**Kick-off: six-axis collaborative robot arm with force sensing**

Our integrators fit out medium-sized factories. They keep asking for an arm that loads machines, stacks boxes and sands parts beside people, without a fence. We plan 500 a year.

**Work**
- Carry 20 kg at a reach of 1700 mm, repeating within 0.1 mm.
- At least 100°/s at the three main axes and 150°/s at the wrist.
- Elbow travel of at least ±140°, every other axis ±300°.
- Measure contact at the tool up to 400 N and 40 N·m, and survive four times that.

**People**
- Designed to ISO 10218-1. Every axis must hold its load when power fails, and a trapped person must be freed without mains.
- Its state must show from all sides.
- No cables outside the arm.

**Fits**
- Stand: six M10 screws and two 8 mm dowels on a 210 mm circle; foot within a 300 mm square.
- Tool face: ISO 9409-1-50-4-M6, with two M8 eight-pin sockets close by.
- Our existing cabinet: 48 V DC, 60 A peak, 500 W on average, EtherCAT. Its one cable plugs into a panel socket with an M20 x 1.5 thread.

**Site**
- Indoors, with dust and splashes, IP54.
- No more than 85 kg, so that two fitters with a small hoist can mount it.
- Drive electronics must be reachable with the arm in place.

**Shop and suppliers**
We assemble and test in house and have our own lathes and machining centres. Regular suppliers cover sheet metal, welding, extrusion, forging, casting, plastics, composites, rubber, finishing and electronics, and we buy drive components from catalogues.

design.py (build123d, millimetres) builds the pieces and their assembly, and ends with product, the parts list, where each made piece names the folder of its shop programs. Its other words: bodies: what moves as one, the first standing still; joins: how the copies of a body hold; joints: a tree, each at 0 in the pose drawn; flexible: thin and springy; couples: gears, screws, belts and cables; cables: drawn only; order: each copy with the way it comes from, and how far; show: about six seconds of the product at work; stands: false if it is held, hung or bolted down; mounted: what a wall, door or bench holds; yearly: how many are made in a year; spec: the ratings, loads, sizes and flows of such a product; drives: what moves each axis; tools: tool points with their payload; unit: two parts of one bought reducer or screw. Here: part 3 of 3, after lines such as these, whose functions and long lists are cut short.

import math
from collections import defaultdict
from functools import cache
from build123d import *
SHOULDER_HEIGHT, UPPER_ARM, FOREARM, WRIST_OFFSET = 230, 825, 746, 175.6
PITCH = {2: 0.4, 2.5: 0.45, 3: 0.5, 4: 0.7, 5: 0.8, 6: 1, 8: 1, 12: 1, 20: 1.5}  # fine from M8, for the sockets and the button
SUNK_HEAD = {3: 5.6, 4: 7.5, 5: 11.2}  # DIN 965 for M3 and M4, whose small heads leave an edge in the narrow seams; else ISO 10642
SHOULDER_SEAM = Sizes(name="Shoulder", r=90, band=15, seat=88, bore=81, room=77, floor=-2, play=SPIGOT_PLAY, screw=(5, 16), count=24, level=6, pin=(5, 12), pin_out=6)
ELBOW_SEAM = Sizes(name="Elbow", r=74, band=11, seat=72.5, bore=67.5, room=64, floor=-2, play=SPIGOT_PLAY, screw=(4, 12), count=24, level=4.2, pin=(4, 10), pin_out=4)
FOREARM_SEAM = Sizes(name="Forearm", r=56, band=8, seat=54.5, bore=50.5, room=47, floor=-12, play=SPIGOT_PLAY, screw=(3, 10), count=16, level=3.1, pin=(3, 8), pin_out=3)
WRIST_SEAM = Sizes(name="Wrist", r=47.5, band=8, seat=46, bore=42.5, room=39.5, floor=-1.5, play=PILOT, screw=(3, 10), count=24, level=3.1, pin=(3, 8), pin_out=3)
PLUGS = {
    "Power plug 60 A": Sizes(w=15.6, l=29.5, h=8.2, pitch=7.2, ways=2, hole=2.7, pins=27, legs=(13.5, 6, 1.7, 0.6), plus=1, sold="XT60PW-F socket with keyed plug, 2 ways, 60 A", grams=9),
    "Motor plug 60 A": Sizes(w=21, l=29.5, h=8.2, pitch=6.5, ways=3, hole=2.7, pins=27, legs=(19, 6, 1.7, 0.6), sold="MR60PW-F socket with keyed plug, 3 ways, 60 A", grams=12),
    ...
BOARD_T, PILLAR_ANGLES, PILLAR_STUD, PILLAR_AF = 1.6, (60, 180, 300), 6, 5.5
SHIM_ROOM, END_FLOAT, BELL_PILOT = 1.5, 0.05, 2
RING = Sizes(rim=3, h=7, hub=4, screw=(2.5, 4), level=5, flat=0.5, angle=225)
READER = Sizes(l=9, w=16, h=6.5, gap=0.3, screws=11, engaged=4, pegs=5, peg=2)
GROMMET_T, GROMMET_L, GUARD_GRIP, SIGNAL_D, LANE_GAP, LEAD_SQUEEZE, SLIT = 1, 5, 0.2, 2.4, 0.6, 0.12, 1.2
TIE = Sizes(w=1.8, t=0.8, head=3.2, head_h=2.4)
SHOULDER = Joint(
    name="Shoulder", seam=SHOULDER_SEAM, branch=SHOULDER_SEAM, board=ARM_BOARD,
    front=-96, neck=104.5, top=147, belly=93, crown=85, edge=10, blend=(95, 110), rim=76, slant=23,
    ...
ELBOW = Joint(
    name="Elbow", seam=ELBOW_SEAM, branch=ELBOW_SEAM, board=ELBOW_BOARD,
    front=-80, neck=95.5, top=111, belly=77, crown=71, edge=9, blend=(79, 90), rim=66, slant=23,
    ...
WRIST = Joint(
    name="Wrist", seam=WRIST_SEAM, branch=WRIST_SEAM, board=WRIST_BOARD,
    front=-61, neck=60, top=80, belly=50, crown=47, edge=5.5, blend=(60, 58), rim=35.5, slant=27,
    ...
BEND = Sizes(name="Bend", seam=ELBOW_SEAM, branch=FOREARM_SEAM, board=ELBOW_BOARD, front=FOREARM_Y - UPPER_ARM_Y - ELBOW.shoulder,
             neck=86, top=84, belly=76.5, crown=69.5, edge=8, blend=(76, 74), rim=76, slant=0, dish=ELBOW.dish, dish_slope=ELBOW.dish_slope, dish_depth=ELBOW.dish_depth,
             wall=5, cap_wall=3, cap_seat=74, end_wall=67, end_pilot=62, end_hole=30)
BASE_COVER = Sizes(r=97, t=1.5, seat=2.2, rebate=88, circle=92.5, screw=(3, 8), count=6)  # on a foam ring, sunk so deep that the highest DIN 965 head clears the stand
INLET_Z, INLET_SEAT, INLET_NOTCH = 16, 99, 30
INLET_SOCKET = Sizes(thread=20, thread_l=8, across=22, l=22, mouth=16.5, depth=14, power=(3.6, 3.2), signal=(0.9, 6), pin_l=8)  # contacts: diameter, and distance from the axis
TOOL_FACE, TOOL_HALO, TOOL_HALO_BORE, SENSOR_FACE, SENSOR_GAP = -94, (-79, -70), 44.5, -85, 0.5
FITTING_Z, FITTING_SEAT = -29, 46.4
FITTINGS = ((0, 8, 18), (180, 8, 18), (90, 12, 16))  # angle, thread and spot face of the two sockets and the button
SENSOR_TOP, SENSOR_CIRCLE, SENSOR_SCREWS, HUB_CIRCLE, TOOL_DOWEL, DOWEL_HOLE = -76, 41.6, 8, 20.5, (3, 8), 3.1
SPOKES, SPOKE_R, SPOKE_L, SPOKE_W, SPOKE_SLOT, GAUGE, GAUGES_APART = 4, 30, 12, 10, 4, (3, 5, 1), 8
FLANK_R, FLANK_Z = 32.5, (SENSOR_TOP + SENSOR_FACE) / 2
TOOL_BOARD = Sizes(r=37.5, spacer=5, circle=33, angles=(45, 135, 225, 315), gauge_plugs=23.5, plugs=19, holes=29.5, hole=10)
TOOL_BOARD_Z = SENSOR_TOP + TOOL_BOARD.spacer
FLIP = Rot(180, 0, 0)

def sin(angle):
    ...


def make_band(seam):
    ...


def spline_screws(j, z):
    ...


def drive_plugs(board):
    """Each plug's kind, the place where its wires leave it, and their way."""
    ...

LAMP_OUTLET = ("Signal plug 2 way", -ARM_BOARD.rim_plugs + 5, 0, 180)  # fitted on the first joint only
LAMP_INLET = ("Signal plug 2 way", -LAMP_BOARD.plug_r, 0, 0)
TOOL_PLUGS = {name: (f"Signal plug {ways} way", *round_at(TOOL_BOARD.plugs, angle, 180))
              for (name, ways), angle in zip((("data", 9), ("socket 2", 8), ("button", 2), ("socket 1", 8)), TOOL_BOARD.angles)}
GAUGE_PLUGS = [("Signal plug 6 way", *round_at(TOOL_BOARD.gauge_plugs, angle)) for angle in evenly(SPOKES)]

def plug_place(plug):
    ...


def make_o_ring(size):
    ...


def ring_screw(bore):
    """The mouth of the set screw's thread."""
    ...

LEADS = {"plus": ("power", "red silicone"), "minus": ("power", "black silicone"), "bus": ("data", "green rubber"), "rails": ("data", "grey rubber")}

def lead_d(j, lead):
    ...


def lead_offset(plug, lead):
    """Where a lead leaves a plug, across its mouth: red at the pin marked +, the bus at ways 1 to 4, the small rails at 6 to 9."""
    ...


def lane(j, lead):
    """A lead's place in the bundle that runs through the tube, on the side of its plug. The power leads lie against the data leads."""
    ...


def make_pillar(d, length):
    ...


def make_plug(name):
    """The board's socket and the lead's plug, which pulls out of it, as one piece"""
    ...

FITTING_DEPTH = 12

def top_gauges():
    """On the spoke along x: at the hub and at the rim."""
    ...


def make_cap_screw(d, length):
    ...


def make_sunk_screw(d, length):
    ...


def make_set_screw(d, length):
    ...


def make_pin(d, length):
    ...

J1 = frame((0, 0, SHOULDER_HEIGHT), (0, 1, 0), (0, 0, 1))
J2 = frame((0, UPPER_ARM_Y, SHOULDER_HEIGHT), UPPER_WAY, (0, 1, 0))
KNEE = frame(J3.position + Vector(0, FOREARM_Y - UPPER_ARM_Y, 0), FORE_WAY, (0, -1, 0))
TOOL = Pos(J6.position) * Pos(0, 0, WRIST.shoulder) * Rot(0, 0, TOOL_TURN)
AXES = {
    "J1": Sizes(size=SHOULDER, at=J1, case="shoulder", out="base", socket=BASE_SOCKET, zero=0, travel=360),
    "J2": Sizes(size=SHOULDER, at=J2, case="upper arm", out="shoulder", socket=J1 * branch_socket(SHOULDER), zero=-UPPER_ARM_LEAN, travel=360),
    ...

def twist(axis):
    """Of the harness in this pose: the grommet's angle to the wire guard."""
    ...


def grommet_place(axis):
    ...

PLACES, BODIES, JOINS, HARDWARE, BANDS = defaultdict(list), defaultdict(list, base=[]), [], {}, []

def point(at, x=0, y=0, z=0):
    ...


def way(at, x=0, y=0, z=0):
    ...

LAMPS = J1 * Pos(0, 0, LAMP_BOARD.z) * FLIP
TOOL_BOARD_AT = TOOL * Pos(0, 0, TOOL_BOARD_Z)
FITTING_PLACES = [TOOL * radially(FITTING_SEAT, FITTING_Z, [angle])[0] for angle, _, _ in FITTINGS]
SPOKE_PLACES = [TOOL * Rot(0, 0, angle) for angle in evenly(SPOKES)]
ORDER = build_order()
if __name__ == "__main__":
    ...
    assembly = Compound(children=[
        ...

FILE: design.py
        *[at * make_band(WRIST_SEAM) for at in PLACES["Wrist band"]],  # Wrist band
        *[at * make_plug("Motor plug 30 A") for at in PLACES["Motor plug 30 A"]],  # Motor plug 30 A
        *[at * make_plug("Motor plug 60 A") for at in PLACES["Motor plug 60 A"]],  # Motor plug 60 A
        *[at * make_plug("Power plug 30 A") for at in PLACES["Power plug 30 A"]],  # Power plug 30 A
        *[at * make_plug("Power plug 60 A") for at in PLACES["Power plug 60 A"]],  # Power plug 60 A
        *[at * make_plug("Signal plug 2 way") for at in PLACES["Signal plug 2 way"]],  # Signal plug 2 way
        *[at * make_plug("Signal plug 3 way") for at in PLACES["Signal plug 3 way"]],  # Signal plug 3 way
        *[at * make_plug("Signal plug 6 way") for at in PLACES["Signal plug 6 way"]],  # Signal plug 6 way
        *[at * make_plug("Signal plug 8 way") for at in PLACES["Signal plug 8 way"]],  # Signal plug 8 way
        *[at * make_plug("Signal plug 9 way") for at in PLACES["Signal plug 9 way"]],  # Signal plug 9 way
        *[at * make_o_ring((105, 2)) for at in PLACES["O-ring 105x2"]],  # O-ring 105x2
        *[at * make_o_ring((116, 2)) for at in PLACES["O-ring 116x2"]],  # O-ring 116x2
        *[at * make_o_ring((133, 1)) for at in PLACES["O-ring 133x1"]],  # O-ring 133x1
        *[at * make_o_ring((142, 2)) for at in PLACES["O-ring 142x2"]],  # O-ring 142x2
        *[at * make_o_ring((160, 1)) for at in PLACES["O-ring 160x1"]],  # O-ring 160x1
        *[at * make_o_ring((54, 1)) for at in PLACES["O-ring 54x1"]],  # O-ring 54x1
        *[at * make_o_ring((74, 1.5)) for at in PLACES["O-ring 74x1.5"]],  # O-ring 74x1.5
        *[at * make_o_ring((76, 1)) for at in PLACES["O-ring 76x1"]],  # O-ring 76x1
        *[at * make_o_ring((83, 1)) for at in PLACES["O-ring 83x1"]],  # O-ring 83x1
        *[at * make_o_ring((85, 1.5)) for at in PLACES["O-ring 85x1.5"]],  # O-ring 85x1.5
        *[at * make_pillar(3, 8) for at in PLACES["Pillar M3x8"]],  # Pillar M3x8
        *[at * make_pillar(3, 10) for at in PLACES["Pillar M3x10"]],  # Pillar M3x10
        *[at * make_pillar(3, 12) for at in PLACES["Pillar M3x12"]],  # Pillar M3x12
        *[at * make_pillar(3, 15) for at in PLACES["Pillar M3x15"]],  # Pillar M3x15
        *[at * make_pillar(3, 20) for at in PLACES["Pillar M3x20"]],  # Pillar M3x20
        *[at * make_pin(3, 8) for at in PLACES["Pin 3x8"]],  # Pin 3x8
        *[at * make_pin(4, 10) for at in PLACES["Pin 4x10"]],  # Pin 4x10
        *[at * make_pin(5, 12) for at in PLACES["Pin 5x12"]],  # Pin 5x12
        *[at * make_cap_screw(2, 10) for at in PLACES["Screw M2x10"]],  # Screw M2x10
        *[at * make_cap_screw(2, 12) for at in PLACES["Screw M2x12"]],  # Screw M2x12
        *[at * make_cap_screw(2.5, 8) for at in PLACES["Screw M2.5x8"]],  # Screw M2.5x8
        *[at * make_cap_screw(2.5, 20) for at in PLACES["Screw M2.5x20"]],  # Screw M2.5x20
        *[at * make_cap_screw(3, 8) for at in PLACES["Screw M3x8"]],  # Screw M3x8
        *[at * make_cap_screw(3, 10) for at in PLACES["Screw M3x10"]],  # Screw M3x10
        *[at * make_cap_screw(3, 12) for at in PLACES["Screw M3x12"]],  # Screw M3x12
        *[at * make_cap_screw(3, 14) for at in PLACES["Screw M3x14"]],  # Screw M3x14
        *[at * make_cap_screw(3, 16) for at in PLACES["Screw M3x16"]],  # Screw M3x16
        *[at * make_cap_screw(3, 20) for at in PLACES["Screw M3x20"]],  # Screw M3x20
        *[at * make_cap_screw(3, 25) for at in PLACES["Screw M3x25"]],  # Screw M3x25
        *[at * make_cap_screw(3, 35) for at in PLACES["Screw M3x35"]],  # Screw M3x35
        *[at * make_cap_screw(3, 40) for at in PLACES["Screw M3x40"]],  # Screw M3x40
        *[at * make_cap_screw(4, 12) for at in PLACES["Screw M4x12"]],  # Screw M4x12
        *[at * make_cap_screw(4, 16) for at in PLACES["Screw M4x16"]],  # Screw M4x16
        *[at * make_cap_screw(4, 20) for at in PLACES["Screw M4x20"]],  # Screw M4x20
        *[at * make_cap_screw(4, 30) for at in PLACES["Screw M4x30"]],  # Screw M4x30
        *[at * make_cap_screw(4, 50) for at in PLACES["Screw M4x50"]],  # Screw M4x50
        *[at * make_cap_screw(5, 16) for at in PLACES["Screw M5x16"]],  # Screw M5x16
        *[at * make_cap_screw(5, 30) for at in PLACES["Screw M5x30"]],  # Screw M5x30
        *[at * make_cap_screw(6, 16) for at in PLACES["Screw M6x16"]],  # Screw M6x16
        *[at * make_cap_screw(6, 40) for at in PLACES["Screw M6x40"]],  # Screw M6x40
        *[at * make_set_screw(2.5, 4) for at in PLACES["Set screw M2.5x4"]],  # Set screw M2.5x4
        *[at * make_sunk_screw(3, 8) for at in PLACES["Sunk screw M3x8"]],  # Sunk screw M3x8
        *[at * make_sunk_screw(3, 10) for at in PLACES["Sunk screw M3x10"]],  # Sunk screw M3x10
        *[at * make_sunk_screw(4, 12) for at in PLACES["Sunk screw M4x12"]],  # Sunk screw M4x12
        *[at * make_sunk_screw(5, 16) for at in PLACES["Sunk screw M5x16"]],  # Sunk screw M5x16
    ])


# ---- Wiring
# Rails: three of 48 V from the cabinet, with one return.
#   Motor rail, 60 A peak, which the controller shares out: only the bridges. The stop button opens two contactors in it; the cabinet also holds its fuse and the braking resistor.
#   Safety rail, fused 2 A: the brakes' coils, and the switch of the gate drivers' 12 V. The safety relay opens it, so the brakes close and the bridges stop
#   whatever the motors feed back. A zener guards that switch's gate against the coils' kick, and the processor reads the 12 V back after each stop.
#   To free a trapped person, the cabinet's release key feeds this rail with the contactors open, from a battery if the mains fails, and shorts the motor rail.
#   With a joint's cap off, the button on its board then opens its brake for as long as it is held, by a transistor of its own: it needs neither logic rail nor processor.
#   The motor brakes through the bridge's diodes, so the freed joint sinks slowly.
#   Logic rail, fused 2 A, stays on: each drive board makes 12 V 1 A (gate drivers, lamps), 5 V 0.3 A (encoders) and 3.3 V 0.3 A (logic) from it,
#   the tool board 24 V 1 A (sockets, lamps) and 3.3 V, behind a fuse of 1 A.
# Harness: four loose, finely stranded leads run from the base's socket through J1's tube, and from board to board: red and black for the motor rail,
#   6 mm2 to J3 and 1.5 mm2 behind the 15 A fuse of its board; a green EtherCAT quad; a grey quad with two cores for each small rail, or to the tool for logic rail and return.
#   The quads have no jacket: their 0.8 mm ETFE cores slide in a braided sleeve, and a full turn of a wrist shears them by 2%, their strands by 0.13%.
#   Grommet and wire guard clamp the leads at the two ends of each tube. Between those they lie in a wave (its swing in degrees is the joint's "wave"),
#   untwisted at the joint's zero and at least 5% longer than a full turn either way takes up.
#   The screen of the cabinet's lead earths the base through the socket's shell. Each board takes the bus in at its port 0; J1's has a transformer toward the cabinet.
# Motors: three phase wires to the MOSFET bridge of the joint's own board; peak 60 A at J1 and J2, 41 A at J3, 12 A at J4 to J6.
#   Each phase has a four-terminal shunt, whose own pair of tracks goes to a differential amplifier, so no drop in the return is read as current.
#   Thermistors in the winding (two cores) and at the bridge cut the current back.
# Brakes: 48 V, 0.35, 0.25 and 0.15 A, two cores to the low-side switch of that board, which has a 12 V gate driver; its 30 V clamp lets them close quickly.
# Encoders: two SPI readers a joint, 5 V 0.1 A, six cores each. They keep their count of turns without power, while the brake holds the joint.
# Lamp board: 12 V, 0.15 A by two wires from J1's board. Tool board: two M8 sockets, the guiding button and sixteen gauge leads. There is no fan.
# A TVS array at each socket's plug clamps the RS485 pair to -7 and 12 V.
# The sockets carry four inputs, four outputs and one RS485 pair
BEND_RADIUS = 3.3  # in diameters
BRAKE_D, ENCODER_D, LAMP_D, THERMISTOR_D, GAUGE_D, SOCKET_D = 2, 1.4, 1.1, 1.1, 0.8, 2.6


def run(body, at, *stations):
    """Stations (x, y, z, direction) in a frame."""
    return [[body, point(at, x, y, z), way(at, *direction)] for x, y, z, direction in stations]


def backward(path):
    return [[body, place, [-v for v in direction]] for body, place, direction in path[::-1]]


def cable(d, finish, path):
    return {"d": d, "finish": finish, "through": path}


X, Y, Z, BACK_X, BACK_Y, BACK_Z = (1, 0, 0), (0, 1, 0), (0, 0, 1), (-1, 0, 0), (0, -1, 0), (0, 0, -1)
LAMP_LOOP = ((168, 68, 118, (0, -1, 0.3)), (125, 68, 126, BACK_Y), (85, 68, 128, BACK_Y), (77, 60, 129, BACK_X), (85, 52, 130, Y), (125, 52, 132, Y), (168, 52, 134, Y))  # angle, radius, height, way


def corner(x0, x1, y, z0, side, d):
    """From x0 along x, then round a bend to run along z (side) at x1."""
    r, ahead = BEND_RADIUS * d, X if x1 > x0 else BACK_X
    r = min(r, abs(x1 - x0))
    lead = [(x1 - ahead[0] * r, y, z0, ahead)] if abs(x1 - x0) > r + 0.5 else []
    return [(x0, y, z0, ahead), *lead, (x1, y, z0 + side * r, (0, 0, side))]


def from_plug(body, board_at, plug, offset, reach, side, d):
    """Out of a plug, so far across its mouth, and round a bend up or down."""
    return run(body, board_at * plug_place(plug), *corner(0, reach, offset, PLUGS[plug[0]].h / 2, side, d))


def riser_x(j, y):
    return math.sqrt(j.riser**2 - y**2)

def over_the_flat(axis, plug, offset, d):
    _, x, y, _ = plug
    return from_plug(axis.case, axis.board_at, plug, offset, riser_x(axis.size, y + offset) - x, -1, d)


def to_branch(axis, lead, bundle, from_tube=False):
    """From the board, down beside the motor and out along the branch, in the bundle of that size of joint.
    A bundle that comes straight from the next joint's tube lies the other way up, and rolls over on its way to the board."""
    j, d, (x, y), turn = axis.size, lead_d(bundle, lead), lane(bundle, lead), -1 if from_tube else 1
    plug = drive_plugs(j.board)[f"branch {LEADS[lead][0]}"]
    foot = corner(j.neck + j.branch.floor - j.hub_l - GROMMET_T - 1, j.sleeve_r + 1.5 + 2 * abs(x) - turn * x, turn * y, -turn * x, 1, d)
    low, aside = BEND_RADIUS * j.wire_d, (j.board.power[2] + j.board.data[1]) / 2
    rise = j.board_z - 2 * low
    for share, outward, across in ((0.3, y, x), (0.6, -x, y)) * from_tube:
        middle = aside * share**1.5 + 1.3 * across
        foot.append((math.sqrt((j.riser + 1.4 * outward)**2 - middle**2), middle, low + share * (rise + low / 2), (-middle / j.riser * aside / rise, aside / rise, 1)))
    return over_the_flat(axis, plug, lead_offset(plug, lead), d) + backward(run(axis.case, axis.at, *foot))


def through_tube(axis, lead):
    """From the board through the wire guard, in a wave down the cable tube, and out through the grommet."""
    j, (x, y) = axis.size, lane(axis.size, lead)
    plug, top, bottom = drive_plugs(j.board)[f"tube {LEADS[lead][0]}"], j.board_z + j.guard_end, j.flange_hub + GROMMET_L
    swell = (j.tube_bore - lead_d(j, lead) / 2 - 0.6) / math.hypot(x, y) - 1

    def wave(share):
        bulge = min(1.6 * sin(180 * share) ** 2, 1)
        return (Vector(x, y) * (1 + swell * bulge)).rotate(Axis.Z, share * twist(axis) + j.wave * sin(360 * share) * sin(180 * share)) + Vector(0, 0, top + share * (bottom - top))

    slack = [run(axis.case if share < 0.5 else axis.out, axis.at, (*wave(share), tuple(wave(share + 0.01) - wave(share - 0.01))))[0] for share in (k / 9 for k in range(1, 9))]
    return (run(axis.case, axis.board_at * plug_place(plug), (0, lead_offset(plug, lead), PLUGS[plug[0]].h / 2, (1, 0, 0.2)))
            + run(axis.case, axis.at, (x, y, j.board_z - j.guard_depth, BACK_Z), (x, y, top, BACK_Z)) + slack
            + run(axis.out, grommet_place(axis), (x, y, GROMMET_L, BACK_Z), (x, y, -GROMMET_T, BACK_Z)))


def from_inlet(lead):
    x, y = lane(SHOULDER, lead)
    return run("base", Rot(0, 0, 90), *corner(INLET_SOCKET.thread_l - INLET_SEAT, x, y, INLET_Z - x, 1, 2 * SHOULDER.wire_d))


def up_the_arm(lead):
    """Half way, where the leads change sides, they lie in a row."""
    x, y = lane(SHOULDER, lead)
    return run("upper arm", J2, (UPPER_ARM / 2, 0, 2 * y - x, X))


def round_the_knee(lead):
    """Along the forearm the bundle rolls over."""
    x, y = lane(ELBOW, lead)
    return backward(run("forearm", KNEE, *corner(BEND.neck, -x, y, x, -1, 4 * ELBOW.wire_d))) + run("forearm", KNEE, (FOREARM / 2, 1.5 * x, -1.5 * y, X))


def tool_loop(name, offset, d, r, start, top):
    """A service loop from that angle round the barrel, and down into a plug of the tool board."""
    plug, low = TOOL_PLUGS[name], TOOL_BOARD_Z + 29
    sweep = (plug[3] - start - 10) % 360 + 100
    steps, slope = math.ceil(sweep / 90), (low - top) / (r * math.radians(sweep))
    loop = [run("tool", TOOL * Rot(0, 0, start + sweep * k / steps), (r, 0, top + (low - top) * k / steps, (0, 1, slope)))[0] for k in range(steps + 1)]
    return loop + backward(from_plug("tool", TOOL_BOARD_AT, plug, offset, BEND_RADIUS * d, 1, d))


def harness():
    a, cables = AXES, []
    for lead, (kind, finish) in LEADS.items():
        thick = [from_inlet(lead) + backward(through_tube(a["J1"], lead)), to_branch(a["J1"], lead, SHOULDER, True) + backward(through_tube(a["J2"], lead)),
                 to_branch(a["J2"], lead, SHOULDER) + up_the_arm(lead) + backward(to_branch(a["J3"], lead, SHOULDER))]
        thin = [through_tube(a["J3"], lead) + round_the_knee(lead) + backward(to_branch(a["J4"], lead, ELBOW)),
                *[through_tube(a[near], lead) + backward(to_branch(a[far], lead, WRIST, True)) for near, far in (("J4", "J5"), ("J5", "J6"))]]
        if kind == "data":
            offset = lead_offset(TOOL_PLUGS["data"], lead)
            spiral = run("tool", TOOL * Rot(0, 0, 75), (10, 0, -22 - offset / 2, (1, 0.7, -1)))
            thin.append(through_tube(a["J6"], lead) + spiral + tool_loop("data", offset, SIGNAL_D, 20 + offset / 2, 135, -31))
        cables += [cable(lead_d(j, lead), finish, path) for j, paths in ((SHOULDER, thick), (WRIST, thin)) for path in paths]
    return cables


def joint_wires(axis):
    j, plugs, cables = axis.size, drive_plugs(axis.size.board), []
    phases = [(plugs["motor"], k * PLUGS[plugs["motor"][0]].pitch, k * (j.phase_d + 0.4), j.phase_d, finish) for k, finish in zip((-1, 0, 1), ("yellow silicone", "green silicone", "blue silicone"))]
    for plug, offset, beside, d, finish in phases + [(plugs["thermistor"], 0, -1.5 * j.phase_d - 1.4, THERMISTOR_D, "white PVC")]:
        y = j.notch_y + beside
        lead = corner(math.sqrt(j.winding_r**2 - y**2), riser_x(j, y), y, j.stack_end + 1.4 + j.phase_d / 2, 1, d)
        cables.append(cable(d, finish, run(axis.case, axis.at, *lead) + backward(over_the_flat(axis, plug, offset, d))))
    outside, reader = max(j.sleeve_r, j.board.r) + 4, j.ring_r + READER.gap + READER.l
    for name, r, z, d, finish in (("brake", j.brake_r, j.disc - 3.5, BRAKE_D, "red PVC"), ("output encoder", reader, j.bell_top + READER.h / 2, ENCODER_D, "black PVC"),
                                  ("motor encoder", reader, j.encoder_plate - READER.h / 2, ENCODER_D, "black PVC")):
        lead = run(axis.case, axis.at * Rot(0, 0, plugs[name][3]), *corner(r, outside, 0, z, 1, d))
        cables.append(cable(d, finish, lead + backward(from_plug(axis.case, axis.board_at, plugs[name], 0, outside - j.board.rim_plugs, -1, d))))
    return cables


def lamp_lead(y):
    """Out round the cap and back again: 240 long, so that the lid comes right off and lies beside the joint while it is plugged in."""
    outlet, inlet = (at * plug_place(plug) for at, plug in ((AXES["J1"].board_at, LAMP_OUTLET), (LAMPS, LAMP_INLET)))
    loop = [run("shoulder", J1 * Rot(0, 0, angle), (r, 0, z + 2 * y, direction))[0] for angle, r, z, direction in LAMP_LOOP]
    mouth = PLUGS[LAMP_OUTLET[0]].h / 2
    return run("shoulder", outlet, (0, -y, mouth, X)) + loop + run("shoulder", inlet, (0, -y, mouth, BACK_X))


def lamp_and_tool_wires():
    cables = [cable(LAMP_D, finish, lamp_lead(y)) for finish, y in (("red PVC", -0.6), ("black PVC", 0.6))]
    for name, place, (angle, *_), (d, r) in zip(("socket 1", "socket 2", "button"), FITTING_PLACES, FITTINGS, ((SOCKET_D, 26), (SOCKET_D, 26), (ENCODER_D, 29))):
        cables.append(cable(d, "black PVC", run("tool", place, (0, 0, -FITTING_DEPTH, BACK_Z)) + tool_loop(name, 0, d, r, angle + 40, FITTING_Z)))
    for spoke, plug in zip(SPOKE_PLACES, GAUGE_PLUGS):
        into_plug = lambda offset, r: backward(from_plug("tool", TOOL_BOARD_AT, plug, offset, r - TOOL_BOARD.gauge_plugs, -1, GAUGE_D))
        for side, place in zip((-1, 1), top_gauges()):  # these leads leave toward the spoke's middle, those of the flanks upward
            lead = run("tool", spoke * place, *corner(-side * GAUGE[0] / 2, -side * (GAUGES_APART / 2 + 0.5), side * GAUGE_D, GAUGE[2] / 2, 1, GAUGE_D))
            flank = run("tool", spoke, *[(FLANK_R - 1, side * (SPOKE_W + GAUGE[2]) / 2, z, Z) for z in (FLANK_Z + GAUGE[1] / 2, SENSOR_TOP - 1)])
            cables += [cable(GAUGE_D, "white PVC", path) for path in (lead + into_plug(side * GAUGE_D, SPOKE_R - side * 0.5), flank + into_plug(3 * side * GAUGE_D, FLANK_R - 1.5))]
    return cables


# ---- The list of pieces
GASKET_FINISH = "#dcdcdc foam"  # closed-cell EPDM, self-adhesive


def made(name, material, finish):
    return {name: {"folder": name.lower().replace(" ", "_"), "material": material, "finish": finish}}


def bought(name, sold_as, material, finish, grams, threads=()):
    return {name: {"bought": sold_as, "material": material, "finish": finish, "grams": round(grams, 1), **({"threads": list(threads)} if threads else {})}}


def thread(d, at, depth, male=False):
    return {"male": male, "d": d, "pitch": PITCH[d], "from": point(at), "to": point(at, z=-depth)}


def joint_pieces(j):
    n, (stack, copper, magnets) = j.name, j.motor_grams
    gear = f"strain wave reducer, high-torque hat type with crossed roller bearing, size {j.gear}, {j.ratio} to 1, {j.rated} N m average, {j.peak} N m peak"
    motor = f"frameless torque motor {2 * j.motor_r:g} x {j.stack_l}, bore {2 * j.rotor_bore:g}, {j.motor_nm} N m, wound for {j.rpm} rpm at 48 V, {j.amps} A peak, with thermistor"
    bearing = f"deep groove ball bearing 68{j.bearing_r[0] * 2 // 5:02d}-2RS C3, {2 * j.bearing_r[0]} x {2 * j.bearing_r[1]} x {j.bearing_w}, {j.bearing_kn} kN"  # C3, as the front one is pressed on both rings
    brake = f"spring-applied brake {j.brake_nm} N m, 48 V, square bore {j.square}, {2 * j.brake_r} x {j.brake_l}"
    seal = lambda size: "rotary shaft seal {} x {} x {}, fkm".format(*size)
    inner, outer = (2 * r for r in j.tube_bearing_r)
    tube_bearing = f"deep groove ball bearing 67{max(inner // 5, 3):02g}-ZZ, {inner:g} x {outer:g} x {j.tube_bearing_w}, {j.tube_bearing_kn} kN"
    ring = lambda use, bore, bits, grams: bought(f"{n} {use} encoder ring", f"magnetic encoder ring {2 * j.ring_r} on a set-screw hub, bore {2 * bore:g}, absolute {bits} bit", "stainless steel 430",
                                                 "black magnetic rim on steel", grams, [thread(RING.screw[0], ring_screw(bore), RING.hub)])
    spline_threads = [thread(j.spline_screw[0], place, j.spline_l - 2) for place in spline_screws(j, j.spline_face)]
    return {
        **made(f"{n} housing", "aluminium A356", j.housing_finish), **made(f"{n} cap", "ABS", j.cap_finish), **made(f"{n} panel", "PC", j.cap_finish),
        **made(f"{n} gasket", "foam", GASKET_FINISH), **made(f"{n} output flange", "aluminium 7075-T6", "aluminium"),
        **made(f"{n} motor shaft", "alloy steel 42CrMo4", "bright steel"), **made(f"{n} cable tube", "aluminium 6061-T6", "aluminium"),
        **made(f"{n} brake plate", "aluminium 6061-T6", "aluminium"), **made(f"{n} encoder plate", "aluminium 6061-T6", "aluminium"),
        **made(f"{n} wire guard", "rubber NBR", "black rubber"), **made(j.board.name, "FR4", "green"),
        **bought(f"{n} flexspline", gear, "alloy steel", "bright steel", 0.08 * j.gear_grams),
        **bought(f"{n} output bearing outer ring", gear, "bearing steel", "blackened steel", 0.29 * j.gear_grams),
        **bought(f"{n} output bearing inner ring", gear, "bearing steel", "bright steel", 0.23 * j.gear_grams),
        **bought(f"{n} circular spline", gear, "ductile iron", "grey steel", 0.22 * j.gear_grams, spline_threads),
        **bought(f"{n} wave generator", gear, "bearing steel", "bright steel", 0.18 * j.gear_grams),
        **bought(f"{n} stator", motor, "electrical steel", "grey steel", stack), **bought(f"{n} windings", motor, "copper", "copper", copper),
        **bought(f"{n} rotor", motor, "magnets on steel", "nickel", magnets),
        **bought(f"{n} bearing outer ring", bearing, "bearing steel", "bright steel", 0.5 * j.bearing_grams),
        **bought(f"{n} bearing inner ring", bearing, "bearing steel", "bright steel", 0.5 * j.bearing_grams),
        **bought(f"{n} bearing shim", f"bearing shim ring for a bore of {2 * j.bearing_r[1]}, steel, chosen in steps of {END_FLOAT}", "steel C45", "bright steel", j.bearing_r[1] / 12),
        **bought(f"{n} shaft seal", seal(j.seal), "rubber FKM", "black rubber", j.seal[1] / 5), **bought(f"{n} front seal", seal(j.front_seal), "rubber FKM", "black rubber", j.front_seal[1] / 6),
        **bought(f"{n} brake", brake, "mild steel S235", "zinc steel", 0.93 * j.brake_grams), **bought(f"{n} brake disc", brake, "friction lining", "black linings", 0.07 * j.brake_grams),
        **ring("motor", j.motor_ring_bore, 17, j.ring_r**2 / 20), **ring("output", j.output_ring_bore, 20, j.ring_r**2 / 16),
        **bought(f"{n} tube bearing outer ring", tube_bearing, "bearing steel", "bright steel", 0.55 * j.tube_bearing_grams),
        **bought(f"{n} tube bearing inner ring", tube_bearing, "bearing steel", "bright steel", 0.45 * j.tube_bearing_grams),
        **bought(f"{n} grommet", f"slit grommet for four cables to {max(j.wire_d, SIGNAL_D)} mm, in a bore of {2 * j.tube_bore:g}", "rubber NBR", "black rubber", j.tube_bore**2 / 45),
    }


def pillar_piece(d, length):
    """Of steel, to bear a knock on the cap."""
    threads = [thread(d, Location(), PILLAR_STUD, True), thread(d, Pos(0, 0, length), PILLAR_STUD + 1)]
    return bought(f"Pillar M{d}x{length}", f"male-female hexagon standoff M{d} x {length} + {PILLAR_STUD}, {PILLAR_AF} across flats, steel", "free-cutting steel 11SMnPb30", "zinc steel", 0.19 * length, threads)


def small_head_screw(d, length):
    cone = (SUNK_HEAD[d] - d) / 2
    return bought(f"Sunk screw M{d}x{length}", f"countersunk screw DIN 965 M{d}x{length}, class 10.9, T{10 * (d - 2)} drive", "bolt steel 23MnB4", "zinc steel", d * d * length / 150,
                  [thread(d, Pos(0, 0, -cone), length - cone, True)])


def merged(parts):
    return {name: entry for part in parts for name, entry in part.items()}


def drive_joint(name, axis):
    """The housing turns with the link at J1 and J2, the output flange at the others."""
    on, moves = (axis.out, axis.case) if axis.size is SHOULDER else (axis.case, axis.out)
    return {"name": name, "type": "hinge", "on": on, "moves": moves, "at": point(axis.at, z=axis.size.front), "axis": way(axis.at, z=1),
            "range": [round(axis.zero + side * axis.travel, 1) for side in (-1, 1)]}


JOINT_SIZES = (SHOULDER, ELBOW, WRIST)
product = {
    "name": "Six-axis collaborative robot arm, 20 kg, with force sensor",
    "yearly": 500,
    "pieces": merged([
        made("Base", "aluminium A356", SHOULDER.housing_finish), made("Upper arm", "aluminium A356", SHOULDER.housing_finish),
        made("Elbow bend", "aluminium A356", WRIST.housing_finish), made("Forearm", "aluminium A356", WRIST.housing_finish),
        *[joint_pieces(j) for j in JOINT_SIZES],
        *[made(name, "ABS", SHOULDER.cap_finish) for name in ("Lamp cap", "Lamp lid", "Bend cover")],
        made("Bend gasket", "foam", GASKET_FINISH), made("Base gasket", "foam", GASKET_FINISH), made("Base cover", "galvanised steel DX51D", "zinc steel"),
        made("Heat block", "aluminium 6063-T6", "aluminium"),
        *[made(name, "PC", "#9deef5 plastic") for name in ("Cap light ring", "Tool light ring")],
        *[made(f"{seam.name} band", "silicone", "#1a35b5 rubber") for seam in (SHOULDER_SEAM, ELBOW_SEAM, FOREARM_SEAM, WRIST_SEAM)],
        *[made(name, "FR4", "green") for name in ("Lamp board", "Tool board")],
        made("Tool barrel", "aluminium 6061-T6", "aluminium"), made("Sensor flexure", "aluminium 7075-T6", "aluminium"), made("Tool plate", "aluminium 7075-T6", "aluminium"),
        bought("Cable inlet", "push-pull hybrid panel socket M20 x 1.5, keyed and screened, 2 pins of 60 A and 8 of 2 A, 60 V, IP67", "brass CW617N", "black nickel", 42,
               [thread(INLET_SOCKET.thread, Location(), INLET_SOCKET.thread_l, True)]),
        bought("Tool socket", "M8 panel socket, 8 pins, 24 V 1.5 A, IP67", "brass C360", "dark grey metal", 7, [thread(8, Location(), FITTING_DEPTH, True)]),
        bought("Guiding button", "sealed push button M12 x 1, 24 V 0.1 A, IP67", "stainless steel 304", "stainless steel", 9, [thread(12, Location(), FITTING_DEPTH, True)]),
        bought("Strain gauge", "silicon strain gauge, half bridge of 2 x 1000 ohms, gauge factor 130, potted", "polyimide", "#c07a20 plastic", 0.1),
        bought("Window potting", "silicone potting gel, two-part", "silicone", "grey rubber", 1.6),
        *[{name: {**bought(name, f"cable tie {TIE.w} x 71, 36 N, heat stabilised", "PA6", "white plastic", 0.1)[name], "flexible": True}} for name in ("Large cable tie", "Small cable tie")],
        bought("Spacer M3x5", "aluminium round spacer M3 x 5, plain, outside 6", "aluminium", "aluminium", 0.3),
        bought("Gap pad", "thermal gap filler, two-part, 6 W/mK, soft, insulating", "silicone", "#d89aa8 rubber", 3),
        bought("Encoder reader", "magnetic encoder reader, absolute, with non-volatile turn counter, SPI, 5 V 0.1 A", "zinc", "black plastic", 4,
               [thread(2, Pos(0, side * READER.screws / 2, 0) * FLIP, 5.5) for side in (-1, 1)]),
        *[bought(name, p.sold, "PA6 with brass contacts", "yellow plastic" if p.pitch > 2 else "white plastic", p.grams) for name, p in PLUGS.items()],
        *[pillar_piece(3, length) for j in JOINT_SIZES for length in (j.board.pillar, j.cap_pillar)],
        {name: {"bought": f"ORING {name.split()[1]}"} for name in PLACES if name.startswith("O-ring")},
        {"Lamp screw": {"bought": "TAPPING 2.2x6.5"}}, HARDWARE, *[small_head_screw(*part.screw) for part in (ELBOW_SEAM, WRIST_SEAM, BASE_COVER)]]),
    "bodies": dict(BODIES),
    "joins": JOINS,
    "joints": [*[drive_joint(name, axis) for name, axis in AXES.items()],
               *[{"name": f"{name} rotor", "type": "hinge", "on": axis.case, "moves": f"{name} rotor", "at": point(axis.at), "axis": way(axis.at, z=1)} for name, axis in AXES.items()]],
    # The flexspline is held and the circular spline turns, with the motor and one more than the nominal ratio slower
    "couples": [{"follows": f"{name} rotor", "drive": name, "ratio": (axis.size.ratio + 1) * (-1 if axis.size is SHOULDER else 1),
                 "between": axis.cam + (axis.flexspline if axis.size is SHOULDER else axis.spline), "unit": True} for name, axis in AXES.items()],
    # Rated is the gear's largest average torque and peak its largest repeated one; at 70% efficiency each motor gives the first for good and the second at its peak current.
    # Size 40 is the largest hat gear that the shoulder's housing takes. With the arm level and fully loaded J2 asks 8% more than its average, which leaves a third to the peak;
    # the controller keeps the average over a cycle, and lets the brake hold that pose.
    # Near the ends of J3's range the tool can reach the shoulder; the controller keeps them apart
    "drives": [{"joint": name, "by": axis.stator + axis.rotor, "rated": axis.size.rated, "peak": axis.size.peak, "speed": axis.size.speed, "brake": True} for name, axis in AXES.items()],
    "tools": [{"on": "Tool plate-1", "at": point(TOOL, z=TOOL_FACE), "payload_kg": 20}],
    "cables": [*harness(), *[wire for axis in AXES.values() for wire in joint_wires(axis)], *lamp_and_tool_wires()],
    "order": ORDER,
    "stands": False,
    "mounted": ["Base-1"],
    "show": [
        {"move": {"J1": -40, "J2": 55, "J3": 5, "J4": 60, "J6": -180}, "seconds": 1.8},
        {"move": {"J1": 35, "J6": 180}, "seconds": 2},
        {"move": {"J1": 10, "J2": 25, "J3": -35, "J4": -55, "J5": 75, "J6": 90}, "seconds": 1.4},
        {"move": {"J1": 0, "J2": 0, "J3": 0, "J4": 0, "J5": 0, "J6": 0}, "seconds": 1.3}],
    "spec": {"grams": 74000, "volts": 48, "watts": 500, "ip": 54, "mates": [["Tool plate-1", "PCD 50"], ["Base-1", "PCD 210"]]},
}
